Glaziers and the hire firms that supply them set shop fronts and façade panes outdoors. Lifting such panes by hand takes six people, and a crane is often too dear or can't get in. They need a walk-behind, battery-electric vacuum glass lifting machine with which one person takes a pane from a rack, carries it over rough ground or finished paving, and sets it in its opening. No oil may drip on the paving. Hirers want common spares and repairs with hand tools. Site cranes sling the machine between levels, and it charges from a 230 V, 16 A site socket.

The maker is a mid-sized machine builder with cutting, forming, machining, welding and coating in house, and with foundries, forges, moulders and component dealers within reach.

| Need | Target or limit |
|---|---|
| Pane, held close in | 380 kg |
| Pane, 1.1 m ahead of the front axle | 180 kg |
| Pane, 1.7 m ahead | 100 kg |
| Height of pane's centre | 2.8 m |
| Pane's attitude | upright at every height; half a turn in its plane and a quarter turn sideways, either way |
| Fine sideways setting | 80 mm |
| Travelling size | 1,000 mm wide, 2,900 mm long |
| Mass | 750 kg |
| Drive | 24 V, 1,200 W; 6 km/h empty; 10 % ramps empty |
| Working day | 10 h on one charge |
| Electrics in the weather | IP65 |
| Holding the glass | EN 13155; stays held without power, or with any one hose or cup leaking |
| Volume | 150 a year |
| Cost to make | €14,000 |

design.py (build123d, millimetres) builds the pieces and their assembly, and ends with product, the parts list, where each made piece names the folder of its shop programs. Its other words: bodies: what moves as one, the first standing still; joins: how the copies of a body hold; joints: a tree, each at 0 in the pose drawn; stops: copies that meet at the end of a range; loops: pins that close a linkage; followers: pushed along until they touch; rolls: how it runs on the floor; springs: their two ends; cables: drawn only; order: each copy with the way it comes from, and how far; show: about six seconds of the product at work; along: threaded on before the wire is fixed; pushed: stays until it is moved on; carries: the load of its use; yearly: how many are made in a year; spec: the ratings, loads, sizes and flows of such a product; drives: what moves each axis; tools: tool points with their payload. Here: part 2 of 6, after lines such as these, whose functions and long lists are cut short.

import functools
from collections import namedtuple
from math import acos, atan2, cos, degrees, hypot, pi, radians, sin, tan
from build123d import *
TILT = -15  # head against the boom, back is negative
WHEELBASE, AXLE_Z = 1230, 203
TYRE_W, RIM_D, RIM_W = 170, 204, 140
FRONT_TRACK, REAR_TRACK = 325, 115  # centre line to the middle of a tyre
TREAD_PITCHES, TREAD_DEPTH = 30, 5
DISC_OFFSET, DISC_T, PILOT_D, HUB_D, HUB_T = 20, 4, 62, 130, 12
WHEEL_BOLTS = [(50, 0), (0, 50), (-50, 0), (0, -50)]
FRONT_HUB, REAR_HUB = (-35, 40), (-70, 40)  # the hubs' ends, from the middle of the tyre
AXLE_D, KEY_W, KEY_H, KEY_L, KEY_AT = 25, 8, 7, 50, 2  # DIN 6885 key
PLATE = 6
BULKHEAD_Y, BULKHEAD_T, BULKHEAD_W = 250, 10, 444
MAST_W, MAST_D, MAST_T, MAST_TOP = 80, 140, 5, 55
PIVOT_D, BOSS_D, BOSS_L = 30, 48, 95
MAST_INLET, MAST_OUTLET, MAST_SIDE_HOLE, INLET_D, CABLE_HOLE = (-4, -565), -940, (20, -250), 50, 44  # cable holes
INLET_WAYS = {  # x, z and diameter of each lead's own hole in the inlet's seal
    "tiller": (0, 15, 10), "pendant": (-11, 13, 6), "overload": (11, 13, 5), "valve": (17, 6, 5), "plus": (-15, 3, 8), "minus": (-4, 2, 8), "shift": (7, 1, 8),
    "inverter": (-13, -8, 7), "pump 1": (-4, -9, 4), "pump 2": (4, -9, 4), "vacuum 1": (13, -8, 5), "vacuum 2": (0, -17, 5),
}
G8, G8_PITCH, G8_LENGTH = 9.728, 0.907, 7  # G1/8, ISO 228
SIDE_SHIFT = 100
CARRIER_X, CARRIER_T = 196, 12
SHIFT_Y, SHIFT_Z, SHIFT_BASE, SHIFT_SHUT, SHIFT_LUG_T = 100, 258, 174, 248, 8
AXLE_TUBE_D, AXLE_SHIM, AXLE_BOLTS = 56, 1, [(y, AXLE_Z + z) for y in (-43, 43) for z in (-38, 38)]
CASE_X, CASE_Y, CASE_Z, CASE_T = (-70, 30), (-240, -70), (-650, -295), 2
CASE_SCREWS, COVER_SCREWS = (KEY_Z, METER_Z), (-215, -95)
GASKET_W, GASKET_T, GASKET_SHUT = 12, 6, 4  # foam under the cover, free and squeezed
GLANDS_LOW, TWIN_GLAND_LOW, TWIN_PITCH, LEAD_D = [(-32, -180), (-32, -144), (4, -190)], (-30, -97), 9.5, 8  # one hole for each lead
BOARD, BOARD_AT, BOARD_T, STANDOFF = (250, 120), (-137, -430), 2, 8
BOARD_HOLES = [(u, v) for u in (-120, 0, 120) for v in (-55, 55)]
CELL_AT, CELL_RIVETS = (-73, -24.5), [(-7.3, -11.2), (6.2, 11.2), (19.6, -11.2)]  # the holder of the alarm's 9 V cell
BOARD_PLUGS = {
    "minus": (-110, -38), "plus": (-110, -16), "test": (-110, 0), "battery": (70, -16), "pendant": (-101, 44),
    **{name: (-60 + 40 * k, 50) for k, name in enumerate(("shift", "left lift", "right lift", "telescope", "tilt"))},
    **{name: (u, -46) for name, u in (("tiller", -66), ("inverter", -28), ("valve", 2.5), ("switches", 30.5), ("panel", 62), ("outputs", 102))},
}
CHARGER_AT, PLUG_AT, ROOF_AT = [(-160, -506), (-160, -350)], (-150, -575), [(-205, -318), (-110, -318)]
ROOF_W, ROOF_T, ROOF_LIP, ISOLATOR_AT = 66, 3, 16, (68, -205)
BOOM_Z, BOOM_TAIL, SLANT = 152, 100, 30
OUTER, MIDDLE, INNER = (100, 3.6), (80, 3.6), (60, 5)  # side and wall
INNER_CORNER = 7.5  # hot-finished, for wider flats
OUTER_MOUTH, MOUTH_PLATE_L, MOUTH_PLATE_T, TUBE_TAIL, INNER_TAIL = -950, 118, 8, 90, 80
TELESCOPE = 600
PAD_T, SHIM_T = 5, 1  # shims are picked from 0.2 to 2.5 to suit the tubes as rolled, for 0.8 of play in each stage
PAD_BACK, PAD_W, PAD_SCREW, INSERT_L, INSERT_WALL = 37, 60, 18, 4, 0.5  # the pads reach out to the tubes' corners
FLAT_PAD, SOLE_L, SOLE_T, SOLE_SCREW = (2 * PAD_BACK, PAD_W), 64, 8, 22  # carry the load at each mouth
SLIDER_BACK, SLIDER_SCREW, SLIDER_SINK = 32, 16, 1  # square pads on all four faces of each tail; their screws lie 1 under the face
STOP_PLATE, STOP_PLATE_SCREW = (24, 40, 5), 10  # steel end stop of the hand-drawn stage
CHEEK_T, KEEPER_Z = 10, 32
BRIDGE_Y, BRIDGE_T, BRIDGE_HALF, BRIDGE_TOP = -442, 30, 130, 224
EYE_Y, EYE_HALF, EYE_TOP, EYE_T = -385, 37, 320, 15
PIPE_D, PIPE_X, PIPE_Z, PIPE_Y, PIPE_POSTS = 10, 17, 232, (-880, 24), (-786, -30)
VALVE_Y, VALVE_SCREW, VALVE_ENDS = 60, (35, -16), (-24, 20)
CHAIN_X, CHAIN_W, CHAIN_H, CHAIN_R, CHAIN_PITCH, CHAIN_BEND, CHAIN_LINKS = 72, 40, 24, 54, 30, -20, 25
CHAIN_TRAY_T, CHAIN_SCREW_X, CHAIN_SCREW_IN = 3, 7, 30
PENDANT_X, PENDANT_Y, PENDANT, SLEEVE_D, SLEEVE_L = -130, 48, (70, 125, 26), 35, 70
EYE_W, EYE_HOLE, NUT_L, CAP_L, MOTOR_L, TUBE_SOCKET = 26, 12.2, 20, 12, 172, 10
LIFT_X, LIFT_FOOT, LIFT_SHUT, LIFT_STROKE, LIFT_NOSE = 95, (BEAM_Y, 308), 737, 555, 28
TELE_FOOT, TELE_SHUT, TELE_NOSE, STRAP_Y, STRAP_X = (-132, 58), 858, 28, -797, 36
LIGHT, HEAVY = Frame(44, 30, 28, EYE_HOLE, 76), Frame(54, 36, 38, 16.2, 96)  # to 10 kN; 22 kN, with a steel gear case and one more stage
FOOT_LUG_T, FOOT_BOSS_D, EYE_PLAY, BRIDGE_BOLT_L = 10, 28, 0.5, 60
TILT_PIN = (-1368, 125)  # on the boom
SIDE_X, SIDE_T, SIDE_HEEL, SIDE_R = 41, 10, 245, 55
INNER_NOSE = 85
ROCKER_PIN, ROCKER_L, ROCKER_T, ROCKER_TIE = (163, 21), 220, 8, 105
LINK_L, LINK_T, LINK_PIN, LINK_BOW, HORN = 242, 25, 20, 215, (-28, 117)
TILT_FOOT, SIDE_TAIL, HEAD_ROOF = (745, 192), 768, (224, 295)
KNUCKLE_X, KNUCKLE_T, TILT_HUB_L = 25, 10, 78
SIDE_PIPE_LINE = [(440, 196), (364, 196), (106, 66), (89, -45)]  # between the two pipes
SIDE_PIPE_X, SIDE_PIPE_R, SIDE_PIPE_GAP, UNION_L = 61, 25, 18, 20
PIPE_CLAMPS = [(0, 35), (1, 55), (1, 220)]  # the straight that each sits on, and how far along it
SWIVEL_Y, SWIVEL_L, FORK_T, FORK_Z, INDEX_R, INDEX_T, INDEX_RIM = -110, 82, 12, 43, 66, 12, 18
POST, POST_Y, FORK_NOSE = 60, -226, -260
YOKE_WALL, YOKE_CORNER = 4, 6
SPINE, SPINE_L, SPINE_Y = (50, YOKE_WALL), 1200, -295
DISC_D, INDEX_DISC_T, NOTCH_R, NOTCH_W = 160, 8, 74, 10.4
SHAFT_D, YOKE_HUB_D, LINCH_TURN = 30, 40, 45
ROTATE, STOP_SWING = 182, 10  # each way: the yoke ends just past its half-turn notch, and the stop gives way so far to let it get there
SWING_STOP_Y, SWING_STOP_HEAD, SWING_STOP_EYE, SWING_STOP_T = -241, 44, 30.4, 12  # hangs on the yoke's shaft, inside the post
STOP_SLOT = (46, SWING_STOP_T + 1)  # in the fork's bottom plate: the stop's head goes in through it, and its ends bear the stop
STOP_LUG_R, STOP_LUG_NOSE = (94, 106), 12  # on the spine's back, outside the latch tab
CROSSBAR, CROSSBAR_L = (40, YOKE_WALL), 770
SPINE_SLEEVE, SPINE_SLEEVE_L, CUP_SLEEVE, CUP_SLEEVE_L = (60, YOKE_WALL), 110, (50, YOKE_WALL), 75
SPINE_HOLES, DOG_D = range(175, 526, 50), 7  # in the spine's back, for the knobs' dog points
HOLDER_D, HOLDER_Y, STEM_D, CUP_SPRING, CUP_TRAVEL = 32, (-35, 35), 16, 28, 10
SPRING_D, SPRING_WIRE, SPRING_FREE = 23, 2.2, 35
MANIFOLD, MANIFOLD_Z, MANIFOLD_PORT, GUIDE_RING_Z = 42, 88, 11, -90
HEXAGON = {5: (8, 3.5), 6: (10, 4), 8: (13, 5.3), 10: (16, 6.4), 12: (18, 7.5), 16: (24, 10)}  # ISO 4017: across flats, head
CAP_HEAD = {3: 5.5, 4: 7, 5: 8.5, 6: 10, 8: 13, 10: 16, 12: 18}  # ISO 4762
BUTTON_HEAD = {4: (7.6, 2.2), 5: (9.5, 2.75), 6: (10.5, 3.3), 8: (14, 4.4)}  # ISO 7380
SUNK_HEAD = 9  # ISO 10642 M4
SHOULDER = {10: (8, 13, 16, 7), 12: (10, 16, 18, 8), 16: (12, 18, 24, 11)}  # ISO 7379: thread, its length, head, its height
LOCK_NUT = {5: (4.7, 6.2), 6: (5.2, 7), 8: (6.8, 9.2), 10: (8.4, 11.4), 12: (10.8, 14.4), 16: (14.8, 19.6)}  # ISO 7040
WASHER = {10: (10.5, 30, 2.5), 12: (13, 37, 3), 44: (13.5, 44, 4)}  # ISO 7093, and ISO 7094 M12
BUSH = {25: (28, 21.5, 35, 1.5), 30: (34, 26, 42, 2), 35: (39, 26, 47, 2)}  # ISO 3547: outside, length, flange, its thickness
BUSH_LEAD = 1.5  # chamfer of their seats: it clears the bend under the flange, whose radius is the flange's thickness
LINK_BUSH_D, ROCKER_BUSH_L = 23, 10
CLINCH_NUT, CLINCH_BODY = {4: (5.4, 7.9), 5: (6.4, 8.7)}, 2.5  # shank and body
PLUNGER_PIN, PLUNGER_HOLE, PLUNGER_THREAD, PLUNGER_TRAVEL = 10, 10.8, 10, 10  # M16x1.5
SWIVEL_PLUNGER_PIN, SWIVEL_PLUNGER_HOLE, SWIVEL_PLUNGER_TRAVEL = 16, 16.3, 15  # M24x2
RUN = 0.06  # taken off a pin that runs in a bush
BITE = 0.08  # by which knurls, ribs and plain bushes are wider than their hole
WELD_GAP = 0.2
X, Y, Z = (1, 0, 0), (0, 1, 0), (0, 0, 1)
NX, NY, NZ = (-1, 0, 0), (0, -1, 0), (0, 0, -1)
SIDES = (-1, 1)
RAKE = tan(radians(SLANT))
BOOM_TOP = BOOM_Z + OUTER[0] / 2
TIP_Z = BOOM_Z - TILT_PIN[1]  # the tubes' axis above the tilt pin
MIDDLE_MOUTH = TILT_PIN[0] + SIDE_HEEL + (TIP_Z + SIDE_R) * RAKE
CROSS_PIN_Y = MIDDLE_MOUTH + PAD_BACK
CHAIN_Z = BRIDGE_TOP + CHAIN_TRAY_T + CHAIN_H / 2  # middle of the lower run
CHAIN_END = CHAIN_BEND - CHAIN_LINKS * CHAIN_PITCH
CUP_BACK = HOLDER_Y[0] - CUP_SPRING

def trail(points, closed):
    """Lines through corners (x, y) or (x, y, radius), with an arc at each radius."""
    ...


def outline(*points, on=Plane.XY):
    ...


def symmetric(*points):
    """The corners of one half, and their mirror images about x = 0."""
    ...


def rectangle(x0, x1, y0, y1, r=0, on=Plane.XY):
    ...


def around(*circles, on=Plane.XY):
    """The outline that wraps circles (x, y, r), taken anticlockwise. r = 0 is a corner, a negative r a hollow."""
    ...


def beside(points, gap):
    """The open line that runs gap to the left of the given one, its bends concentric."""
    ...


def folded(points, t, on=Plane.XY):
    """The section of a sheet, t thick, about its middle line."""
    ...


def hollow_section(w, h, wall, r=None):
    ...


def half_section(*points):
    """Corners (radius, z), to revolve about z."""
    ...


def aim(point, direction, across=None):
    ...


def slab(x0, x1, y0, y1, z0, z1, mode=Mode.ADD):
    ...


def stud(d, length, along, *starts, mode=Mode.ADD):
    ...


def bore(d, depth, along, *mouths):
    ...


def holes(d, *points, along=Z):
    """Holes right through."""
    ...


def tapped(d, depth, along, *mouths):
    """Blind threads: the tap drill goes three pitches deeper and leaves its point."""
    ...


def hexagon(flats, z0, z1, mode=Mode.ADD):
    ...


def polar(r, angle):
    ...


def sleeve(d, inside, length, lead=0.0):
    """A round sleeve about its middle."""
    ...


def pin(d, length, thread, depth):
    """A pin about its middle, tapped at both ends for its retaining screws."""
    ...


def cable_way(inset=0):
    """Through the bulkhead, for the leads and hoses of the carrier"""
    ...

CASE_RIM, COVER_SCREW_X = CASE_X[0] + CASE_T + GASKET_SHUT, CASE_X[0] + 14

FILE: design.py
def make_control_cover():
    x, (y0, y1), (z0, z1), h = CASE_X[0], CASE_Y, CASE_Z, CASE_T / 2
    with BuildPart() as cover:
        extrude(folded([(x + 24, z0 - h), (x + h, z0 - h, 3), (x + h, z1 + h, 3), (x + 24, z1 + h)], CASE_T, Plane.XZ.offset(-y0)), y1 - y0, dir=Y)
        holes(4.5, *((COVER_SCREW_X, y, 0) for y in COVER_SCREWS))
    return cover.part


def make_charger_roof():
    x, z, h = CASE_X[1], CASE_Z[1], ROOF_T / 2
    with BuildPart() as roof:
        extrude(folded([(x + h, z - 36), (x + h, z - h, 4.5), (x + ROOF_W - h, z - h, 4.5), (x + ROOF_W - h, z - ROOF_LIP)], 2 * h, Plane.XZ.offset(-CASE_Y[0])), CASE_Y[1] - CASE_Y[0], dir=Y)
        holes(5.5, *((0, *p) for p in ROOF_AT), along=X)
        holes(22.3, ISOLATOR_AT)
    return roof.part


def make_relay_board():
    with BuildPart() as board:
        extrude(rectangle(-BOARD[0] / 2, BOARD[0] / 2, -BOARD[1] / 2, BOARD[1] / 2), BOARD_T, dir=Z)
        holes(3.2, *BOARD_HOLES)
        holes(2.3, *((CELL_AT[0] + u, CELL_AT[1] + v) for u, v in CELL_RIVETS))
        holes(1.5, BOARD_PLUGS["test"])
    return board.part


# ======================================================================== Boom
def mouth(y):
    return Plane((0, y, 0), z_dir=(0, *polar(1, -SLANT)))


SIDE_PAD_SCREWS = [(PAD_BACK + s * PAD_SCREW * sin(radians(SLANT)), s * PAD_SCREW * cos(radians(SLANT))) for s in SIDES]  # from the mouth
SOLE_SCREWS = [(s * SOLE_SCREW, 0) for s in SIDES]


def flat_seat(side, mouth_y, up):
    """Over the top (1) or under the bottom (-1) pad in a tube's mouth: z points out through the wall, x along the boom."""
    return aim((0, mouth_y + PAD_BACK + up * side / 2 * RAKE, up * side / 2), (0, 0, up), Y)


def flat_screws(side, mouth_y, up):
    return [flat_seat(side, mouth_y, up) * Pos(*p) for p in SOLE_SCREWS]


def side_screws(side, mouth_y):
    return [aim((s * side / 2, mouth_y + y, z), (s, 0, 0), Y) for s in SIDES for y, z in SIDE_PAD_SCREWS]


def slider_seats(side, tail):
    """One on each face: z points out of the wall, x along the boom."""
    return [aim(Vector(0, tail - SLIDER_BACK, 0) + Vector(way) * (side / 2), way, Y) for way in (NX, X, NZ, Z)]


def slider_screws(seats):
    return [seat * Pos(*p) for seat in seats for p in SLIDER_SCREWS]


SLIDER_SCREWS = [(s * SLIDER_SCREW, 0) for s in SIDES]
MIDDLE_SLIDERS = slider_seats(MIDDLE[0], TUBE_TAIL)
INNER_SLIDERS = slider_seats(INNER[0], INNER_TAIL)
STOP_SEAT = flat_seat(MIDDLE[0], MIDDLE_MOUTH, 1) * Pos((FLAT_PAD[0] + STOP_PLATE[0]) / 2 + 2, 0)  # behind the top pad
STOP_SCREWS = [STOP_SEAT * Pos(0, s * STOP_PLATE_SCREW) for s in SIDES]


def wall_holes(d, wall, places):
    for place in places:
        bore(d, wall, -Plane(place).z_dir, place.position)


def pad_holes(side, wall, mouth_y):
    wall_holes(5.5, wall, side_screws(side, mouth_y))
    wall_holes(6.6, wall, [p for up in SIDES for p in flat_screws(side, mouth_y, up)])


def make_outer_tube():
    side, wall = OUTER
    with BuildPart() as boom:
        extrude(Plane.XZ.offset(-BOOM_TAIL) * hollow_section(side, side, wall), 1200, dir=NY)
        split(bisect_by=mouth(OUTER_MOUTH), keep=Keep.TOP)
        pad_holes(side, wall, OUTER_MOUTH)
        bore(4, wall, NZ, *((s * VALVE_SCREW[0], VALVE_Y + VALVE_SCREW[1], side / 2) for s in SIDES))
    return boom.part


def make_middle_tube():
    side, wall = MIDDLE
    with BuildPart() as boom:
        extrude(Plane.XZ.offset(-TUBE_TAIL) * hollow_section(side, side, wall), 1300, dir=NY)
        split(bisect_by=mouth(MIDDLE_MOUTH), keep=Keep.TOP)
        pad_holes(side, wall, MIDDLE_MOUTH)
        wall_holes(8.4, wall, STOP_SCREWS)
        wall_holes(4, wall, slider_screws(MIDDLE_SLIDERS))
        holes(12.2, (0, CROSS_PIN_Y, 0), along=X)
    return boom.part


def make_inner_tube():
    side, wall = INNER
    with BuildPart() as boom:
        extrude(Plane.XZ.offset(-INNER_TAIL) * hollow_section(side, side, wall, INNER_CORNER), INNER_TAIL - TILT_PIN[0] - INNER_NOSE, dir=NY)
        wall_holes(4, wall, slider_screws(INNER_SLIDERS))
        holes(13.5, (0, CROSS_PIN_Y, 0), (0, CROSS_PIN_Y + TELESCOPE / 2, 0), (0, CROSS_PIN_Y + TELESCOPE, 0), along=X)
        holes(22, (0, TILT_PIN[0] + ROCKER_PIN[0], ROCKER_PIN[1] - TIP_Z), along=X)
    return boom.part


def slanted_plate(length, height, t, pin_hole, screw_hole):
    """On a tube's side, flush with its mouth, which is the origin."""
    h = height / 2
    with BuildPart() as plate:
        extrude(outline((-h * RAKE, -h, 2), (length - h * RAKE, -h, 2), (length + h * RAKE, h, 2), (h * RAKE, h, 2)), t / 2, both=True)
        if pin_hole:
            holes(pin_hole, (PAD_BACK, 0))
        holes(screw_hole, *SIDE_PAD_SCREWS)
    return plate.part


def flat_plate(length, width, t, screw_hole=None, screws=SOLE_SCREWS, r=4):
    with BuildPart() as plate:
        extrude(rectangle(-length / 2, length / 2, -width / 2, width / 2, r), t, dir=Z)
        if screw_hole:
            holes(screw_hole, *screws)
    return plate.part


# All pads are acetal filled with PTFE, and greased: at a friction of 0.08 the hand-drawn stage takes 90 N to start and 270 N at full stroke
# Every pad in a mouth has two brass inserts, by which it is drawn tight to the tube's wall over its shim; they end 1 under its face.
def make_wear_pad():
    return slanted_plate(2 * PAD_BACK, PAD_W, PAD_T, 13, 5 + 2 * INSERT_WALL)


def make_side_shim():
    return slanted_plate(2 * PAD_BACK, PAD_W, SHIM_T, 13, 5.5)


def make_bottom_pad():
    """The top pads are the same."""
    return flat_plate(*FLAT_PAD, PAD_T, 6 + 2 * INSERT_WALL)


def make_pad_shim():
    return flat_plate(*FLAT_PAD, SHIM_T, 6.6)


def sole_plate(side):
    """One under and one over a mouth. They are welded to the two mouth plates, and close a collar that takes the twist of a pane at the side."""
    return flat_plate(SOLE_L, side + MOUTH_PLATE_T, SOLE_T, 6.6, r=2)


def make_outer_sole_plate():
    return sole_plate(OUTER[0])


def make_sole_plate():
    return sole_plate(MIDDLE[0])


def make_stop_plate():
    return flat_plate(*STOP_PLATE, 8, [(0, s * STOP_PLATE_SCREW) for s in SIDES], 2)


def make_stop_block():
    """On the inner tube; it meets the stop plate at full stroke."""
    return flat_plate(*STOP_PLATE, r=2)


def make_slider():
    with BuildPart() as slider:
        add(flat_plate(PAD_W, PAD_W, PAD_T))
        with Locations(*((*p, PAD_T) for p in SLIDER_SCREWS)):
            CounterSinkHole(4.5 / 2, SUNK_HEAD / 2 + SLIDER_SINK, counter_sink_angle=90)
    return slider.part


def make_slider_shim():
    return flat_plate(PAD_W, PAD_W, SHIM_T, 4.5, SLIDER_SCREWS)


def tail_plate(side):
    """Closes a sliding tube's tail, so that its walls keep their shape under the sliders. The hole lets the air through."""
    return flat_plate(side - 4, side - 4, PLATE, 16, [(0, 0)], 6)


def make_middle_tail():
    return tail_plate(MIDDLE[0])


def make_inner_tail():
    return tail_plate(INNER[0])


def make_boom_cap():
    with BuildPart() as cap:
        extrude(rectangle(-OUTER[0] / 2 + 2, OUTER[0] / 2 - 2, -OUTER[0] / 2 + 2, OUTER[0] / 2 - 2, 6), 4, dir=Z)
    return cap.part


def make_boom_cheek():
    with BuildPart() as cheek:
        extrude(around((0, 0, 76), (58, 130, 20), (-236, 126, 24)), CHEEK_T / 2, both=True)
        holes(PIVOT_D, (0, 0))
        holes(EYE_HOLE, TELE_FOOT)
        holes(8, (0, KEEPER_Z))
    return cheek.part


CHEEK_X = OUTER[0] / 2 + CHEEK_T


def make_pivot_pin():
    """Its thin end carries the pendant's cradle."""
    r, tail = (PIVOT_D - RUN) / 2, PENDANT_X - SLEEVE_L / 2
    with BuildPart() as piece:
        revolve(half_section((0, tail), (9, tail), (10, tail + 1), (10, -CHEEK_X - 4), (r - 1, -CHEEK_X - 4), (r, -CHEEK_X - 3), (r, CHEEK_X), (0, CHEEK_X)), Axis.Z)
        tapped(12, 24, NZ, (0, 0, CHEEK_X))
    return piece.part


def make_keeper():
    with BuildPart() as keeper:
        extrude(around((0, 0, 22), (0, KEEPER_Z, 15)), PLATE, dir=Z)
        holes(13, (0, 0))
        holes(9, (0, KEEPER_Z))
    return keeper.part


def make_lift_bridge():
    low, half, slot = BOOM_Z - 19, OUTER[0] / 2 + 1, EYE_W / 2 + 1.5
    with BuildPart() as bridge:
        extrude(outline(*symmetric((half, BOOM_TOP), (half, low), (LIFT_X - slot, low), (LIFT_X - slot, BOOM_Z + 24, 3), (LIFT_X + slot, BOOM_Z + 24, 3), (LIFT_X + slot, low), (BRIDGE_HALF, low), (BRIDGE_HALF, BRIDGE_TOP - 28), (BRIDGE_HALF - 28, BRIDGE_TOP))), BRIDGE_T / 2, both=True)
        r, deep = EYE_HOLE / 2, BRIDGE_BOLT_L + 0.5  # the bolt's shoulder is carried on both sides of the eye
        for s in SIDES:
            start, inward = (s * BRIDGE_HALF, BOOM_Z, 0), (-s, 0, 0)
            revolve(aim(start, inward) * half_section((0, 0), (r, 0), (r, deep), (5, deep + 0.6 * (r - 5)), (5, BRIDGE_HALF - half), (0, BRIDGE_HALF - half)), Axis(start, inward), mode=Mode.SUBTRACT)
    return bridge.part


def make_lifting_eye():
    with BuildPart() as eye:
        extrude(rectangle(-EYE_HALF, EYE_HALF, BOOM_TOP, EYE_TOP), EYE_T / 2, both=True)
        holes(46, (0, 277))
        holes(PIPE_D + 0.6, *((s * PIPE_X, PIPE_Z) for s in SIDES))
    return eye.part


def make_eye_rib():
    """Stands along the boom at the eye's edge, and on the lift bridge, which takes most of the pull."""
    front, back = BRIDGE_Y - BRIDGE_T / 2, BRIDGE_Y + BRIDGE_T / 2
    with BuildPart() as rib:
        extrude(outline((front, BRIDGE_TOP), (back, BRIDGE_TOP), (back, BOOM_TOP, 8), (EYE_Y + 45, BOOM_TOP), (EYE_Y + 20, EYE_TOP, 10), (EYE_Y - 20, EYE_TOP, 10), (front, BRIDGE_TOP + 16)), PLATE / 2, both=True)
    return rib.part


def make_pipe_post():
    """Holds the two vacuum pipes and the chain's tray."""
    with BuildPart() as post:
        extrude(outline((-33, BOOM_TOP), (60, BOOM_TOP), (94, BRIDGE_TOP - 8), (94, BRIDGE_TOP), (33, BRIDGE_TOP), (33, PIPE_Z + 13, 4), (-33, PIPE_Z + 13, 4)), PLATE / 2, both=True)
        holes(PIPE_D + 2 * WELD_GAP, *((s * PIPE_X, PIPE_Z) for s in SIDES))
    return post.part


def make_boom_pipe():
    return sleeve(PIPE_D, PIPE_D - 3, PIPE_Y[1] - PIPE_Y[0])


def make_cable_clip():
    """A hook on the boom's side for the tilt lead; its origin is on the wall."""
    slot = LEAD_D + 1
    with BuildPart() as clip:
        extrude(outline((0, -16), (slot + 6, -16, 10), (slot + 6, 10, 2), (slot, 10, 2), (slot, -slot / 2, 4), (0, -slot / 2)), 2.5, both=True)
    return clip.part


def make_chain_tray():
    with BuildPart() as tray:
        extrude(rectangle(CHAIN_X - 22, CHAIN_X + 22, CHAIN_END - 50, CHAIN_BEND, 4), CHAIN_TRAY_T, dir=Z)
        holes(5.5, *((CHAIN_X + s * CHAIN_SCREW_X, CHAIN_END - CHAIN_SCREW_IN) for s in SIDES))
    return tray.part


STRAP_Z = TELE_FOOT[1] + LIGHT.tube / 2


def make_strap_block():
    with BuildPart() as block:
        slab(-48, 48, -20, 20, STRAP_Z, BOOM_Z - OUTER[0] / 2)
        tapped(6, 14, Z, *((s * STRAP_X, 0, STRAP_Z) for s in SIDES))
    return block.part


def make_actuator_strap():
    x, top, low = LIGHT.tube / 2 + 1.3, STRAP_Z - 1, STRAP_Z - LIGHT.tube - 1
    with BuildPart() as strap:
        extrude(folded([(-48, top), (-x, top, 3), (-x, low, 3), (x, low, 3), (x, top, 3), (48, top)], 2, Plane.XZ), 15, both=True)
        holes(6.6, *((s * STRAP_X, 0) for s in SIDES))
    return strap.part


def make_telescope_boss():
    return sleeve(FOOT_BOSS_D, EYE_HOLE, OUTER[0] / 2 - EYE_W / 2 - EYE_PLAY)


def make_outer_mouth_plate():
    return slanted_plate(2 * PAD_BACK, OUTER[0], MOUTH_PLATE_T, None, 5.5)


def make_mouth_plate():
    return slanted_plate(MOUTH_PLATE_L, MIDDLE[0], MOUTH_PLATE_T, 12.2, 5.5)


def make_push_lug():
    """Hangs from the middle tube's sole plate; its origin is the telescope actuator's eye."""
    top = BOOM_Z - MIDDLE[0] / 2 - SOLE_T - TELE_FOOT[1]
    with BuildPart() as lug:
        extrude(outline((-100, top), (-100, -20, 10), (20, -20, 19), (20, 20, 19), (-43, 20, 8), (-43, top)), FOOT_LUG_T / 2, both=True)
        holes(EYE_HOLE, (0, 0))
    return lug.part


def make_cradle_sleeve():
    with BuildPart() as piece:
        add(sleeve(SLEEVE_D, 20.1, SLEEVE_L))
        bore(8, SLEEVE_D / 2, Y, *((0, -SLEEVE_D / 2, s * 18) for s in SIDES))
    return piece.part


def make_cradle():
    """Two sides, and a lip at each end that keeps the pendant in when the boom tilts."""
    x, y, h, r = PENDANT[0] / 2 + 2, PENDANT[1] / 2 + 2, 1, 2
    with BuildPart() as cradle:
        for half, other, high, plane in ((x, y, 24, Plane.XZ), (y, x, 12, Plane.YZ)):
            extrude(folded([(-half - h, high), (-half - h, h, r + h), (half + h, h, r + h), (half + h, high)], 2 * h, plane), other - r, both=True)
    return cradle.part


# ======================================================================== Tilt head
def meet(a, ra, b, rb):
    """Where two links from a and b meet, on the upper side."""
    span = hypot(b[0] - a[0], b[1] - a[1])
    y, z = polar(ra, degrees(atan2(b[1] - a[1], b[0] - a[0]) - acos((ra**2 + span**2 - rb**2) / (2 * ra * span))))
    return a[0] + y, a[1] + z


HORN_AT = tuple((Rot(0, 0, TILT) * Pos(*HORN)).position)[:2]
KNEE = meet(ROCKER_PIN, ROCKER_L, HORN_AT, LINK_L)
ANCHOR_Y, ANCHOR_Z = CHAIN_END - TILT_PIN[0], CHAIN_Z + 2 * CHAIN_R - CHAIN_H / 2 - TILT_PIN[1]


def side_plate(clamps):
    with BuildPart() as plate:
        extrude(around((0, 0, SIDE_R), (SIDE_HEEL, -SIDE_R, 0), (SIDE_HEEL + 185 * RAKE, 185 - SIDE_R, 0), (415, 167, 0), (SIDE_TAIL - 8, 175, 8), (SIDE_TAIL - 8, 219, 8), (350, 227, 0)), SIDE_T / 2, both=True)
        holes(25, (0, 0))
        holes(20, ROCKER_PIN)
        holes(HEAVY.hole, TILT_FOOT)
        if clamps:
            holes(5, *clamps)
    return plate.part


def make_left_side_plate():
    return side_plate([])


def make_right_side_plate():
    return side_plate(CLAMP_SCREWS)


def pipe_clamp_place(straight, along):
    a, b = SIDE_PIPE_LINE[straight:straight + 2]
    return Pos(*a) * Rot(0, 0, degrees(atan2(b[1] - a[1], b[0] - a[0]))) * Pos(along, 0)


SIDE_PIPES = [beside(SIDE_PIPE_LINE, s * SIDE_PIPE_GAP / 2) for s in SIDES]
CLAMP_SCREWS = [tuple(pipe_clamp_place(*p).position)[:2] for p in PIPE_CLAMPS]


def make_head_floor():
    with BuildPart() as plate:
        extrude(rectangle(-SIDE_X, SIDE_X, INNER_NOSE + 8, SIDE_HEEL + 10), SIDE_T, dir=NZ)
    return plate.part


def make_head_roof():
    with BuildPart() as plate:
        extrude(rectangle(-SIDE_X, SIDE_X, *HEAD_ROOF), SIDE_T, dir=Z)
    return plate.part


def make_chain_anchor():
    with BuildPart() as plate:
        extrude(rectangle(SIDE_X + SIDE_T, CHAIN_X + 22, ANCHOR_Y - 45, ANCHOR_Y, 0), CHAIN_TRAY_T, dir=NZ)
        holes(5.5, *((CHAIN_X + s * CHAIN_SCREW_X, ANCHOR_Y - CHAIN_SCREW_IN) for s in SIDES))
    return plate.part


def make_tilt_clevis():
    """Bridges the side plates' tails; its origin is the actuator's eye."""
    slot = EYE_W / 2 + EYE_PLAY
    with BuildPart() as clevis:
        extrude(outline(*symmetric((slot, HEAVY.eye / 2 + 2, 1), (slot, -20), (SIDE_X, -20), (SIDE_X, 37))), LINK_T / 2, both=True)
        holes(HEAVY.hole, (0, 0, 0), along=X)
    return clevis.part


def make_tilt_pin():
    return pin(25 - RUN, 2 * (SIDE_X + SIDE_T), 12, 26)


def make_rocker_pin():
    return pin(20 - RUN, 2 * (SIDE_X + SIDE_T), 10, 22)


ROCKER_X = (INNER[0] / 2 + SIDE_X) / 2


def make_knee_pin():
    return pin(LINK_PIN - RUN, 2 * ROCKER_X + ROCKER_T, 10, 22)


def make_horn_pin():
    return pin(LINK_PIN - RUN, 2 * (KNUCKLE_X + KNUCKLE_T), 10, 22)


def make_link_spacer():
    return sleeve(LINK_PIN + 8, LINK_PIN + 1, KNUCKLE_X - LINK_T / 2 - 0.5)


def make_rocker():
    with BuildPart() as rocker:
        extrude(around((0, 0, 22), (ROCKER_L, 0, 20)), ROCKER_T / 2, both=True)
        holes(LINK_BUSH_D, (0, 0))
        holes(LINK_PIN, (ROCKER_L, 0))
    return rocker.part


def make_rocker_tie():
    with BuildPart() as tie:
        Cylinder(8, 2 * ROCKER_X - ROCKER_T)
    return tie.part


def make_tilt_link():
    """Bowed, to pass over the tilt hub."""
    half = 20
    drop = (LINK_BOW**2 - (LINK_L / 2) ** 2) ** 0.5
    with BuildPart() as link:
        with BuildSketch():
            SlotArc(Edge.make_three_point_arc((0, 0), (LINK_L / 2, LINK_BOW - drop), (LINK_L, 0)), 2 * half)
        extrude(amount=LINK_T / 2, both=True)
        holes(LINK_BUSH_D, (0, 0), (LINK_L, 0))
    return link.part


INDEX_Z = SWIVEL_L / 2 - INDEX_T


def make_knuckle_plate():
    front = SWIVEL_Y - 10
    with BuildPart() as plate:
        extrude(around((0, 0, 36), (*HORN, 22), (-74, 60, 0), (-78, INDEX_Z, 0), (front, INDEX_Z, 0), (front, -36, 0)), KNUCKLE_T / 2, both=True)
        holes(42 + 2 * WELD_GAP, (0, 0))
        holes(LINK_PIN, HORN)
    return plate.part


def make_tilt_hub():
    return sleeve(42, BUSH[25][0], TILT_HUB_L, BUSH_LEAD)


def make_swivel_post():
    return sleeve(2 * KNUCKLE_X, BUSH[25][0], SWIVEL_L, BUSH_LEAD)

def make_index_plate():
    """The swivel's plunger goes right through it."""
    r = INDEX_R + INDEX_RIM
    with BuildPart() as plate:
        extrude(outline((-r, 31, 10), (-r, -r, r), (r, -r, r), (r, 31, 10)), INDEX_T, dir=Z)
        holes(2 * KNUCKLE_X + 2 * WELD_GAP, (0, 0))
        holes(SWIVEL_PLUNGER_HOLE, *(polar(INDEX_R, -30 * k) for k in range(7)))
    return plate.part


def make_swivel_pin():
    return pin(25 - RUN, 2 * (FORK_Z + FORK_T), 12, 26)


def fork_outline():
    return around((0, SWIVEL_Y, 28), (-28, FORK_NOSE + 8, 8), (28, FORK_NOSE + 8, 8))


def make_fork_top():
    with BuildPart() as plate:
        extrude(fork_outline(), FORK_T, dir=Z)
        holes(25, (0, SWIVEL_Y))
        holes(24, (0, SWIVEL_Y - INDEX_R))
    return plate.part


def make_fork_bottom():
    with BuildPart() as plate:
        extrude(fork_outline(), FORK_T, dir=NZ)
        holes(25, (0, SWIVEL_Y))
        x, y = (size / 2 for size in STOP_SLOT)
        extrude(rectangle(-x, x, SWING_STOP_Y - y, SWING_STOP_Y + y, 0.5), FORK_T, dir=NZ, mode=Mode.SUBTRACT)
    return plate.part


def make_fork_post():
    with BuildPart() as post:
        extrude(hollow_section(POST, POST, 6, 10), FORK_Z, both=True)
        holes(SHAFT_D, (0, 0, 0), along=Y)
    return post.part


def make_latch_tab():
    with BuildPart() as tab:
        extrude(around((-22, FORK_Z + FORK_T, 0), (22, FORK_Z + FORK_T, 0), (0, NOTCH_R, 17)), PLUNGER_THREAD / 2, both=True)
        holes(16, (0, NOTCH_R))
    return tab.part


def make_swing_stop():
    """The spine's lug pushes it aside from either hand, until its taper lies flat on the slot's end and its flared tip flat on the lug."""
    taper, flare = radians(STOP_SWING), radians(180 + STOP_SWING - ROTATE)
    slot, nose = STOP_SLOT[0] / 2 / cos(taper), STOP_LUG_NOSE / 2 / cos(flare)
    head, tip = SWING_STOP_HEAD / 2, STOP_LUG_R[1]
    shoulder, neck = (slot - head) / tan(taper), (slot + nose) / (tan(taper) + tan(flare))
    with BuildPart() as stop:
        extrude(outline(*symmetric((head, head, head), (head, -shoulder), (neck * tan(flare) - nose, -neck, 6), (tip * tan(flare) - nose, -tip, 2))), SWING_STOP_T / 2, both=True)
        holes(SWING_STOP_EYE, (0, 0))
    return stop.part


DISC_Y = SPINE[0] / 2 + INDEX_DISC_T  # the disc's back, from the spine's middle
HUB_FRONT = -SPINE[0] / 2 - 2
SHAFT_COLLAR = POST_Y - POST / 2 - SPINE_Y - DISC_Y - BUSH[30][3] - 0.1
LINCH_Y = HUB_FRONT - BUSH[30][3] - 3.2 - 4


def make_yoke_shaft():
    """Its origin is the collar's back; z points to the cups."""
    r, origin = (SHAFT_D - RUN) / 2, POST_Y - POST / 2 - SPINE_Y
    end = origin - LINCH_Y + 13
    with BuildPart() as shaft:
        revolve(half_section((0, -POST), (r - 1, -POST), (r, 1 - POST), (r, 0), (22, 0), (22, SHAFT_COLLAR), (r, SHAFT_COLLAR), (r, end - 2), (r - 2, end), (0, end)), Axis.Z)
        tapped(12, 26, Z, (0, 0, -POST))
        holes(8.2, (0, 0, origin - LINCH_Y), along=X)
    return shaft.part


# ======================================================================== Yoke
STOP_SCREW_IN = 16


def make_spine():
    side, wall = SPINE
    with BuildPart() as spine:
        extrude(hollow_section(side, side, wall, YOKE_CORNER), SPINE_L / 2, both=True)
        holes(YOKE_HUB_D + WELD_GAP, (0, 0, 0), along=Y)
        bore(DOG_D + 0.5, wall, NY, *((0, side / 2, s * z) for s in SIDES for z in SPINE_HOLES))
        bore(4, wall, X, *((-side / 2, 0, s * (SPINE_L / 2 - STOP_SCREW_IN)) for s in SIDES))
        bore(4, wall, NX, *((side / 2, 0, MANIFOLD_Z + s * 14) for s in SIDES))
    return spine.part


def make_yoke_hub():
    return sleeve(YOKE_HUB_D, BUSH[30][0], DISC_Y - HUB_FRONT, BUSH_LEAD)


def make_index_disc():
    with BuildPart() as disc:
        with BuildSketch():
            Circle(DISC_D / 2)
            with PolarLocations(DISC_D / 2, 4):
                SlotOverall(2 * (DISC_D / 2 - NOTCH_R + 2) + NOTCH_W, NOTCH_W, mode=Mode.SUBTRACT)
        extrude(amount=INDEX_DISC_T)
        holes(YOKE_HUB_D + WELD_GAP, (0, 0))
    return disc.part


def make_stop_lug():
    """Its foot spans the flat of the spine's back, so that the side walls take its load."""
    foot, nose = SPINE[0] / 2 - YOKE_CORNER, STOP_LUG_NOSE / 2
    reach = SWING_STOP_Y + SWING_STOP_T / 2 - SPINE_Y - SPINE[0] / 2
    with BuildPart() as lug:
        extrude(outline(*symmetric((foot, 0), (foot, 4), (nose, reach - SWING_STOP_T - 6, 12), (nose, reach, 1))), STOP_LUG_R[1] - STOP_LUG_R[0], dir=Z)
    return lug.part


RING_WIRE, RING_LINE = 5, [(0, -16), (32, -16, 8), (32, 16, 8), (0, 16)]


def make_hose_ring():
    with BuildPart() as ring:
        path = trail(RING_LINE, False)
        with BuildSketch(Plane(path @ 0, z_dir=path % 0)):
            Circle(RING_WIRE / 2)
        sweep(path=path)
    return ring.part


def make_crossbar():
    side, wall = CROSSBAR
    with BuildPart() as bar:
        extrude(Plane.YZ * hollow_section(side, side, wall, YOKE_CORNER), CROSSBAR_L / 2, both=True)
        bore(4, wall, NZ, *((s * (CROSSBAR_L / 2 - STOP_SCREW_IN), 0, side / 2) for s in SIDES))
    return bar.part


def make_spine_sleeve():
    side, wall = SPINE_SLEEVE
    with BuildPart() as piece:
        extrude(hollow_section(side, side, wall, YOKE_CORNER), SPINE_SLEEVE_L / 2, both=True)
        bore(11, wall, NY, (0, side / 2, 0))
    return piece.part


def make_cup_sleeve():
    side, wall = CUP_SLEEVE
    with BuildPart() as piece:
        extrude(Plane.YZ * hollow_section(side, side, wall, YOKE_CORNER), CUP_SLEEVE_L / 2, both=True)
        bore(11, wall, Z, (0, 0, -side / 2))
    return piece.part


def make_cup_holder():
    return sleeve(HOLDER_D, STEM_D, HOLDER_Y[1] - HOLDER_Y[0], 0.5)


def make_cup_stem():
    """Its origin is the end that the cup is screwed to."""
    r, head = STEM_D / 2 - 0.05, HOLDER_Y[1] - CUP_BACK
    with BuildPart() as stem:
        revolve(half_section((0, 0), (r - 0.5, 0), (r, 0.5), (r, head), (12, head), (12, head + 5), (11, head + 6), (0, head + 6)), Axis.Z)
        tapped(10, 20, Z, (0, 0, 0))
    return stem.part


def make_cup_spring():
    return ring(SPRING_D, SPRING_D - 2 * SPRING_WIRE, 0, CUP_SPRING)


def make_manifold():
    """Two separate tees, one for each circuit. Its origin is on the spine."""
    h = MANIFOLD / 2
    with BuildPart() as block:
        slab(0, MANIFOLD, -h, h, -h, h)
        for y in (-MANIFOLD_PORT, MANIFOLD_PORT):
            holes(8.8, (h, y, 0))
            bore(8.8, h, NX, (MANIFOLD, y, 0))
            for mouth_at, along in (((h, y, h), NZ), ((h, y, -h), Z), ((MANIFOLD, y, 0), NX)):
                bore(G8, G8_LENGTH + 2, along, mouth_at)
        holes(4.5, *((0, 0, s * 14) for s in SIDES), along=X)
    return block.part


def side_pipe(line):
    with BuildPart() as pipe:
        path = trail([line[0], *((*p, SIDE_PIPE_R) for p in line[1:-1]), line[-1]], False)
        with BuildSketch(Plane(path @ 0, z_dir=path % 0)):
            Circle(PIPE_D / 2)
            Circle(PIPE_D / 2 - 1.5, mode=Mode.SUBTRACT)
        sweep(path=path)
    return pipe.part


def make_upper_pipe():
    return side_pipe(SIDE_PIPES[0])


def make_lower_pipe():
    return side_pipe(SIDE_PIPES[1])


# ======================================================================== Bought parts: fasteners and bearings
def shank(d, length):
    revolve(half_section((0, 0), (d / 2, 0), (d / 2, 0.6 - length), (d / 2 - 0.6, -length), (0, -length)), Axis.Z)


def chamfered_hexagon(flats, height):
    r, c = flats / 2, 0.062 * flats
    hexagon(flats, 0, height)
    revolve(half_section((r, height), (1.2 * r, height), (1.2 * r, height - 1.3 * c)), Axis.Z, mode=Mode.SUBTRACT)


@functools.cache
def make_hex_bolt(d, length):
    with BuildPart() as bolt:
        chamfered_hexagon(*HEXAGON[d])
        shank(d, length)
    return bolt.part


@functools.cache
def make_cap_screw(d, length):
    with BuildPart() as screw:
        stud(CAP_HEAD[d], d, Z, (0, 0, 0))
        hexagon(0.8 * d, 0.45 * d, d, Mode.SUBTRACT)
        shank(d, length)
    return screw.part


@functools.cache
def make_button_screw(d, length):
    head, high = BUTTON_HEAD[d]
    with BuildPart() as screw:
        revolve(half_section((0, 0), (head / 2, 0), (head / 2, 0.2 * high), (0.36 * head, 0.75 * high), (0.22 * head, high), (0, high)), Axis.Z)
        hexagon(0.6 * d, 0.3 * high, high, Mode.SUBTRACT)
        shank(d, length)
    return screw.part


@functools.cache
def make_sunk_screw(length):
    with BuildPart() as screw:
        revolve(half_section((0, 0), (SUNK_HEAD / 2, 0), (0, -SUNK_HEAD / 2)), Axis.Z)
        shank(4, length)
        hexagon(2.5, -1.5, 0, Mode.SUBTRACT)
    return screw.part


@functools.cache
def make_shoulder_bolt(d, length):
    """Its origin is under the head."""
    size, threaded, head, high = SHOULDER[d]
    with BuildPart() as bolt:
        revolve(half_section((0, high), (head / 2 - 0.7, high), (head / 2, high - 0.7), (head / 2, 0), (d / 2, 0), (d / 2, 0.4 - length), (d / 2 - 0.4, -length), (0, -length)), Axis.Z)
        hexagon(d / 2, 0.4 * high, high, Mode.SUBTRACT)
        shank(size, length + threaded)
    return bolt.part


def make_insert(d):
    return ring(d + 2 * INSERT_WALL, d, -INSERT_L, 0)


def make_set_screw(d, length):
    with BuildPart() as screw:
        shank(d, length)
        hexagon(d / 2, -0.4 * d, 0, Mode.SUBTRACT)
    return screw.part


def make_threaded_rod(d, length):
    with BuildPart() as rod:
        shank(d, length)
    return rod.part


@functools.cache
def make_lock_nut(d):
    (flats, _), (body, high) = HEXAGON[d], LOCK_NUT[d]
    with BuildPart() as nut:
        chamfered_hexagon(flats, body)
        revolve(half_section((0, body), (0.47 * flats, body), (0.4 * flats, high), (0, high)), Axis.Z)
        holes(d, (0, 0))
    return nut.part


def make_clinch_nut(d):
    """Its origin is under its body."""
    shank, body = CLINCH_NUT[d]
    with BuildPart() as nut:
        stud(body, CLINCH_BODY, Z, (0, 0, 0))
        stud(shank + BITE, CASE_T, NZ, (0, 0, 0))
        holes(d, (0, 0))
    return nut.part


def make_plain_nut(d, flats, high):
    with BuildPart() as nut:
        hexagon(flats, 0, high)
        holes(d, (0, 0))
    return nut.part


def make_grease_nipple():
    with BuildPart() as nipple:
        shank(6, 5.5)
        hexagon(7, 0, 3)
        revolve(half_section((0, 3), (3, 3), (2.5, 4.4), (2.5, 5.8), (3.25, 6.8), (3.25, 7.9), (1.6, 10.5), (0, 10.5)), Axis.Z)
        bore(2.5, 8.5, Z, (0, 0, -5.5))
    return nipple.part


def ring(d, inside, z0, z1):
    with BuildPart() as piece:
        revolve(half_section((inside / 2, z0), (d / 2, z0), (d / 2, z1), (inside / 2, z1)), Axis.Z)
    return piece.part


@functools.cache
def make_washer(size):
    inside, d, t = WASHER[size]
    return ring(d, inside, 0, t)


@functools.cache
def make_flanged_bush(d):
    """Its origin is under the flange."""
    seat, length, flange, t = BUSH[d]
    outside = seat + BITE
    with BuildPart() as bush:
        revolve(half_section((d / 2, t, t), (flange / 2, t), (flange / 2, 0), (outside / 2, 0, t), (outside / 2, t + 1.2 - length), (outside / 2 - 0.4, t - length), (d / 2, t - length)), Axis.Z)
    return bush.part


def make_key():
    with BuildPart() as key:
        extrude(rectangle(-KEY_W / 2, KEY_W / 2, 0, KEY_L, KEY_W / 2), KEY_H, dir=Z)
    return key.part


LINCH_RING, LINCH_RING_AT = (20, 1.6), (0, -5.9, -12)


def make_linch_pin():
    with BuildPart() as linch:
        stud(8, 42, NZ, (0, 0, 0))
        slab(-6, 6, LINCH_RING_AT[1], 4, 0, 12)
        with Locations(aim(LINCH_RING_AT, Y)):
            Torus(*LINCH_RING, mode=Mode.SUBTRACT)
    return linch.part


def make_linch_ring():
    """Sprung down round the shaft's end."""
    with BuildPart() as clip:
        with Locations(aim(LINCH_RING_AT, Y)):
            Torus(*LINCH_RING)
    return clip.part


def make_cross_pin():
    """Its origin is the shoulder."""
    with BuildPart() as piece:
        revolve(half_section((0, 14), (4, 14), (4, 3), (8.5, 3), (8.5, 0), (6, 0), (6, -106), (4.5, -108), (0, -108)), Axis.Z)
        with Locations(aim((0, 0, 24), Y)):
            Torus(14.8, 1.2)
    return piece.part


def plunger_body(d, pin_d, threaded, travel, seat):
    """Its origin is under the hexagon; the pin's collar rests at z = seat."""
    top = seat + travel + 5
    with BuildPart() as body:
        hexagon(d + 3, 0, top)
        stud(d, threaded, NZ, (0, 0, 0))
        holes(pin_d + 0.06, (0, 0))
        bore(pin_d + 3, travel + 3, Z, (0, 0, seat))
    return body.part


def plunger(pin_d, threaded, travel, seat):
    r, tip, knob = pin_d / 2, 1.5 - threaded - travel, seat + travel + 5.3
    with BuildPart() as piece:
        revolve(half_section((0, tip), (r - 0.8, tip), (r, tip + 0.8), (r, seat), (r + 1.4, seat), (r + 1.4, seat + 3), (r, seat + 3),
                             (r, knob), (r + 3, knob), (r + 3, knob + 7), (r + 7.5, knob + 13), (r + 7.5, knob + 19, 4), (0, knob + 20)), Axis.Z)
    return piece.part


PLUNGER_SIZES = (PLUNGER_PIN, PLUNGER_THREAD, PLUNGER_TRAVEL, -7)
SWIVEL_PLUNGER_SIZES = (SWIVEL_PLUNGER_PIN, FORK_T, SWIVEL_PLUNGER_TRAVEL, 0)


def make_star_knob(dog=False):
    """Its stud ends in a dog point, or in a cup point that bites."""
    with BuildPart() as knob:
        with BuildSketch(Plane.XY.offset(19)):
            Circle(30)
            with PolarLocations(35.5, 7):
                Circle(10.5, mode=Mode.SUBTRACT)
        extrude(amount=15)
        revolve(half_section((23, 34), (31, 34), (31, 29)), Axis.Z, mode=Mode.SUBTRACT)
        revolve(half_section((0, 0), (9, 0), (9, 13), (15, 19), (0, 19)), Axis.Z)
        shank(10, KNOB_STUD)
        if dog:
            stud(DOG_D, 5, NZ, (0, 0, -KNOB_STUD))
        else:
            revolve(half_section((0, -KNOB_STUD), (3.5, -KNOB_STUD), (0, 2 - KNOB_STUD)), Axis.Z, mode=Mode.SUBTRACT)
    return knob.part


KNOB_STUD = 35


def make_thumb_screw():
    with BuildPart() as screw:
        revolve(half_section((0, 0), (4.5, 0), (4.5, 4), (8, 4, 1), (8, 11, 1.5), (0, 11)), Axis.Z)
        shank(5, 8)
    return screw.part


def tube_plug(w, h, wall, r):
    x, y = (w + BITE) / 2 - wall, (h + BITE) / 2 - wall
    with BuildPart() as cap:
        extrude(rectangle(-w / 2, w / 2, -h / 2, h / 2, r), 4, dir=Z)
        extrude(rectangle(-x, x, -y, y, r - wall + BITE / 2), 11, dir=NZ)
        extrude(rectangle(2 - x, x - 2, 2 - y, y - 2, 2), 11, dir=NZ, mode=Mode.SUBTRACT)
    return cap.part


def make_edge_guard():
    with BuildPart() as guard:
        extrude(cable_way(-3), 2, dir=Z)
        extrude(cable_way(), BULKHEAD_T, dir=NZ)
        extrude(cable_way(1.5), BULKHEAD_T, both=True, mode=Mode.SUBTRACT)
    return guard.part


def make_cover_gasket():
    """As it is before the case's edges sink into it."""
    (y0, y1), (z0, z1), w, plane = CASE_Y, CASE_Z, GASKET_W, Plane.YZ.offset(CASE_X[0] + CASE_T)
    with BuildPart() as gasket:
        extrude(rectangle(y0, y1, z0, z1, on=plane), GASKET_T, dir=X)
        extrude(rectangle(y0 + w, y1 - w, z0 + w, z1 - w, on=plane), GASKET_T, dir=X, mode=Mode.SUBTRACT)
    return gasket.part


def make_grommet(hole, t, wall=3):
    with BuildPart() as grommet:
        revolve(half_section((hole / 2 - wall, 2), (hole / 2 + 3, 2), (hole / 2 + 3, 0), (hole / 2, 0), (hole / 2, -t), (hole / 2 + 2, -t), (hole / 2 + 1, -t - 2), (hole / 2 - wall, -t - 2)), Axis.Z)
    return grommet.part


def make_inlet_seal():
    """Through the case and the mast; it closes round each lead on its own."""
    r, t = INLET_D / 2, CASE_T + MAST_T
    with BuildPart() as seal:
        revolve(half_section((0, 2), (r + 3, 2), (r + 3, 0), (r, 0), (r, -t), (r + 2, -t), (r + 1, -t - 2), (0, -t - 2)), Axis.Z)
        for x, z, d in INLET_WAYS.values():
            holes(d, (x, z))
    return seal.part


# ======================================================================== Bought units: wheels and drives
def make_tyre():
    w, r, bead = TYRE_W / 2, AXLE_Z, RIM_D / 2
    half = [(r, 34, 150), (r - 6, w - 2, 26), (152, w + 1, 90), (bead + 12, RIM_W / 2), (bead, RIM_W / 2)]
    with BuildPart() as tyre:
        revolve(half_section(*half, *((p[0], -p[1], *p[2:]) for p in half[::-1])), Axis.Z)
        grooves = []
        for k in range(TREAD_PITCHES):
            for row in range(-3, 4):
                sink, fall = {0: (0, 0), 1: (0, 0), 2: (2.5, 7), 3: (12, 32)}[abs(row)]
                place = Rot(0, 0, (k + row % 2 / 2) * 360 / TREAD_PITCHES) * Pos(r - sink, 0, 24.5 * row) * Rot(0, -fall * row / max(abs(row), 1), 0)
                grooves.append(place * Rot(0 if abs(row) == 3 else 45 if row % 2 else -45, 0, 0) * Pos(5, 0, 0))
        with Locations(*grooves):
            Box(2 * TREAD_DEPTH + 10, 6, 41, mode=Mode.SUBTRACT)
    return tyre.part


def make_rim():
    r, w = RIM_D / 2, RIM_W / 2
    half = [(r + 12, w), (r + 12, w + 6), (r + 9, w + 6), (r + 9, w + 2.5), (r - 2.5, w + 2.5), (r - 2.5, w - 17), (r - 14.5, w - 29)]
    well = [(r - 12, w - 30), (r, w - 18), (r, w)]
    with BuildPart() as rim:
        revolve(half_section(*well, *half, *((a, -z) for a, z in half[::-1]), *((a, -z) for a, z in well[::-1])), Axis.Z)
        revolve(half_section((PILOT_D / 2, DISC_OFFSET), (68, DISC_OFFSET), (78, DISC_OFFSET + 10), (r - 14, DISC_OFFSET + 10), (r - 14, DISC_OFFSET + 10 + DISC_T), (76.5, DISC_OFFSET + 10 + DISC_T), (66.5, DISC_OFFSET + DISC_T), (PILOT_D / 2, DISC_OFFSET + DISC_T)), Axis.Z)
        holes(13, *WHEEL_BOLTS)
        stud(8, 28, (*polar(-0.6, 45), 0.8), (*polar(r - 8, 45), w - 24))  # valve
    return rim.part


AXLE_END, AXLE_FLANGE, MOTOR_AT = FRONT_TRACK + FRONT_HUB[0] - 5, CARRIER_X - AXLE_SHIM, (-15, 322)


def make_transaxle():
    with BuildPart() as case:
        stud(AXLE_TUBE_D, 2 * AXLE_END, X, (-AXLE_END, 0, AXLE_Z))
        extrude(around((0, AXLE_Z, 68), (*MOTOR_AT, 68), on=Plane.YZ.offset(50)), 85, dir=X)  # 40:1 reducer and differential
        stud(128, 180, NX, (50, *MOTOR_AT))  # motor
        stud(106, 42, NX, (-130, *MOTOR_AT))  # brake and encoder
        for s in SIDES:
            extrude(rectangle(-56, 56, AXLE_Z - 52, AXLE_Z + 52, 12, on=Plane.YZ.offset(s * AXLE_FLANGE)), 14, dir=(-s, 0, 0))
            bore(10, 14, (-s, 0, 0), *((s * AXLE_FLANGE, y, z) for y, z in AXLE_BOLTS))
            bore(AXLE_D + 0.06, 130, (-s, 0, 0), (s * AXLE_END, 0, AXLE_Z))
            bore(40, 10.2, (-s, 0, 0), (s * (AXLE_END - 19.9), 0, AXLE_Z))
    return case.part


def make_half_shaft():
    """Its origin is the middle of the tyre."""
    r, end = AXLE_D / 2, AXLE_END - FRONT_TRACK
    with BuildPart() as shaft:
        revolve(half_section((0, end - 128), (r, end - 128), (r, end - 30), (19, end - 30), (19, end - 20), (r, end - 20), (r, end + 1), (18, end + 1), (18, FRONT_HUB[0]), (r, FRONT_HUB[0]), (r, FRONT_HUB[1] - 1.5), (r - 1, FRONT_HUB[1] - 0.5), (0, FRONT_HUB[1] - 0.5)), Axis.Z)
        extrude(KEY_SEAT * rectangle(-KEY_W / 2, KEY_W / 2, 0, KEY_L, KEY_W / 2), KEY_H, dir=X, mode=Mode.SUBTRACT)
        bore(10, 24, NZ, (0, 0, FRONT_HUB[1]))
    return shaft.part


KEY_SEAT = aim((AXLE_D / 2 - 4, 0, KEY_AT - KEY_L / 2), X, Y)


# An actuator's origin is its rear eye, with the rod along z and the motor toward +y.
def make_actuator_housing(frame):
    eye, h, end = frame.eye / 2, frame.tube / 2, frame.gears + MOTOR_L
    half, cover = h + 4, h + 2

    def gear_case(z, less=0):
        a, b = half - less, 38 - less
        return outline((-a, -a, 10 - less), (a, -a, 10 - less), (b, 30, 30 - less), (b, 70 + b, b - 1), (-b, 70 + b, b - 1), (-b, 30, 30 - less), on=Plane.XY.offset(z))

    with BuildPart() as housing:
        extrude(around((0, 0, eye), (eye, 26, 0), (-eye, 26, 0), on=Plane.YZ), EYE_W / 2, both=True)
        extrude(gear_case(26), frame.gears - 26, dir=Z)
        chamfer(housing.faces().filter_by(Axis.Z).sort_by(SortBy.AREA)[-2:].sort_by(Axis.Z)[0].outer_wire().edges(), 5)
        extrude(outline((-37, cover, 12), (37, cover, 12), (37, 107, 36), (-37, 107, 36), on=Plane.XY.offset(frame.gears)), MOTOR_L, dir=Z)
        fillet(housing.faces().sort_by(Axis.Z)[-1].edges(), 8)
        stud(16, 8, Z, (0, cover + 18, end))  # cable entry
        extrude(rectangle(-h, h, -h, h, 5, on=Plane.XY.offset(frame.gears)), TUBE_SOCKET, dir=NZ, mode=Mode.SUBTRACT)
        extrude(rectangle(-40, 40, -half - 2, 110, on=Plane.XY.offset(50)) - gear_case(50, 1), 1, dir=Z, mode=Mode.SUBTRACT)  # seam of the gear case
        bore(8, 4, Z, *((s * x, y, 26) for s in SIDES for x, y in ((24, 30), (22, 84))))  # its screws
        bore(7, 4, NZ, *((s * x, y, end) for s in SIDES for x, y in ((22, cover + 16), (16, 88))))  # the motor cover's screws
        holes(frame.hole, (0, 0, 0), along=X)
    return housing.part


def actuator_tube(frame, shut, stroke, nose):
    end, h = shut - nose - CAP_L, frame.tube / 2
    with BuildPart() as profile:
        with BuildSketch(Plane.XY.offset(frame.gears - TUBE_SOCKET)):
            RectangleRounded(frame.tube, frame.tube, 5)
            with Locations((-9, -h), (9, -h), (-h, 0), (h, 0)):
                Circle(2, mode=Mode.SUBTRACT)
        extrude(amount=end - frame.gears + TUBE_SOCKET)
        bore(frame.rod + 4.2, stroke + NUT_L, NZ, (0, 0, end))
    return profile.part


def make_actuator_cap(frame):
    h = frame.tube / 2 + 1
    with BuildPart() as cap:
        extrude(rectangle(-h, h, -h, h, 6), CAP_L, dir=Z)
        holes(frame.rod + 0.1, (0, 0))
        bore(6, 3, NZ, *((s * (h - 6), k * (h - 6), CAP_L) for s in SIDES for k in SIDES))  # its screws
    return cap.part


def actuator_rod(frame, stroke, nose, clevis=False):
    """Its origin is its eye."""
    nut, r, eye, root = -nose - CAP_L - stroke, frame.rod / 2, frame.eye / 2, -34 if clevis else -26
    with BuildPart() as rod:
        revolve(half_section((0, nut - NUT_L), (r + 2, nut - NUT_L), (r + 2, nut), (r, nut), (r, -26), (0, -26)), Axis.Z)
        extrude(around((0, 0, eye), (-eye, root, 0), (eye, root, 0), on=Plane.YZ), 25 if clevis else EYE_W / 2, both=True)
        if clevis:
            slab(-LINK_T / 2 - 0.3, LINK_T / 2 + 0.3, -20, 20, -23, 20, Mode.SUBTRACT)
        holes(LINK_PIN + 0.05 if clevis else EYE_HOLE, (0, 0, 0), along=X)
    return rod.part


def slotted_eye(way):
    """The short actuator's clevis, which opens toward way along z."""
    stud(26, 38, (0, 0, -way), (0, 0, 12 * way))
    for s in SIDES:
        slab(-14, 14, s * 11, s * 14, 12 * way, -16 * way, Mode.SUBTRACT)
    slab(-14, 14, -SHIFT_LUG_T / 2 - 0.2, SHIFT_LUG_T / 2 + 0.2, 12 * way, -18 * way, Mode.SUBTRACT)
    bore(10.2, 28, Y, (0, -14, 0))


def make_shift_case():
    with BuildPart() as case:
        slotted_eye(-1)
        extrude(rectangle(-26, 26, -24, 84, 22, on=Plane.XY.offset(26)), 42, dir=Z)
        stud(40, SHIFT_SHUT - 30 - 68, Z, (0, 0, 68))
        stud(50, 110, Z, (0, 58, 68))
        bore(24.1, 12, NZ, (0, 0, SHIFT_SHUT - 30))
        bore(30.2, SIDE_SHIFT + NUT_L, NZ, (0, 0, SHIFT_SHUT - 42))
    return case.part


def make_shift_rod():
    with BuildPart() as rod:
        slotted_eye(1)
        stud(24, SIDE_SHIFT + 16, NZ, (0, 0, -26))
        stud(30, NUT_L, NZ, (0, 0, -SIDE_SHIFT - 42))
    return rod.part


def chain_run(width, z, bracket_z):
    """A straight run and the bracket at its front end."""
    h = CHAIN_H / 2
    for s in SIDES:
        slab(s * width / 2, s * (width / 2 - 3.5), CHAIN_END - 40, CHAIN_BEND, z - h + 2.5, z + h - 2.5)
    for s in SIDES:
        with Locations(*((0, CHAIN_END + (k + 0.5) * CHAIN_PITCH, z + s * (h - 1.25)) for k in range(CHAIN_LINKS))):
            Box(width, 18, 2.5)
    seams = [(s * width / 2, CHAIN_END + k * CHAIN_PITCH, z) for s in SIDES for k in range(CHAIN_LINKS)]
    with Locations(*seams):
        Box(1.6, 1, CHAIN_H, mode=Mode.SUBTRACT)  # seams between the links
    with Locations(*(aim((x, y + 8, z), X) for x, y, z in seams)):
        Cylinder(3.5, 1.6, mode=Mode.SUBTRACT)  # their pivots
    slab(-width / 2, width / 2, CHAIN_END - 40, CHAIN_END - 8, bracket_z, bracket_z + 3)
    holes(5.5, *((s * CHAIN_SCREW_X, CHAIN_END - CHAIN_SCREW_IN) for s in SIDES))


def make_chain_fixed():
    with BuildPart() as chain:
        chain_run(CHAIN_W - 7.6, 0, -CHAIN_H / 2)
    return chain.part
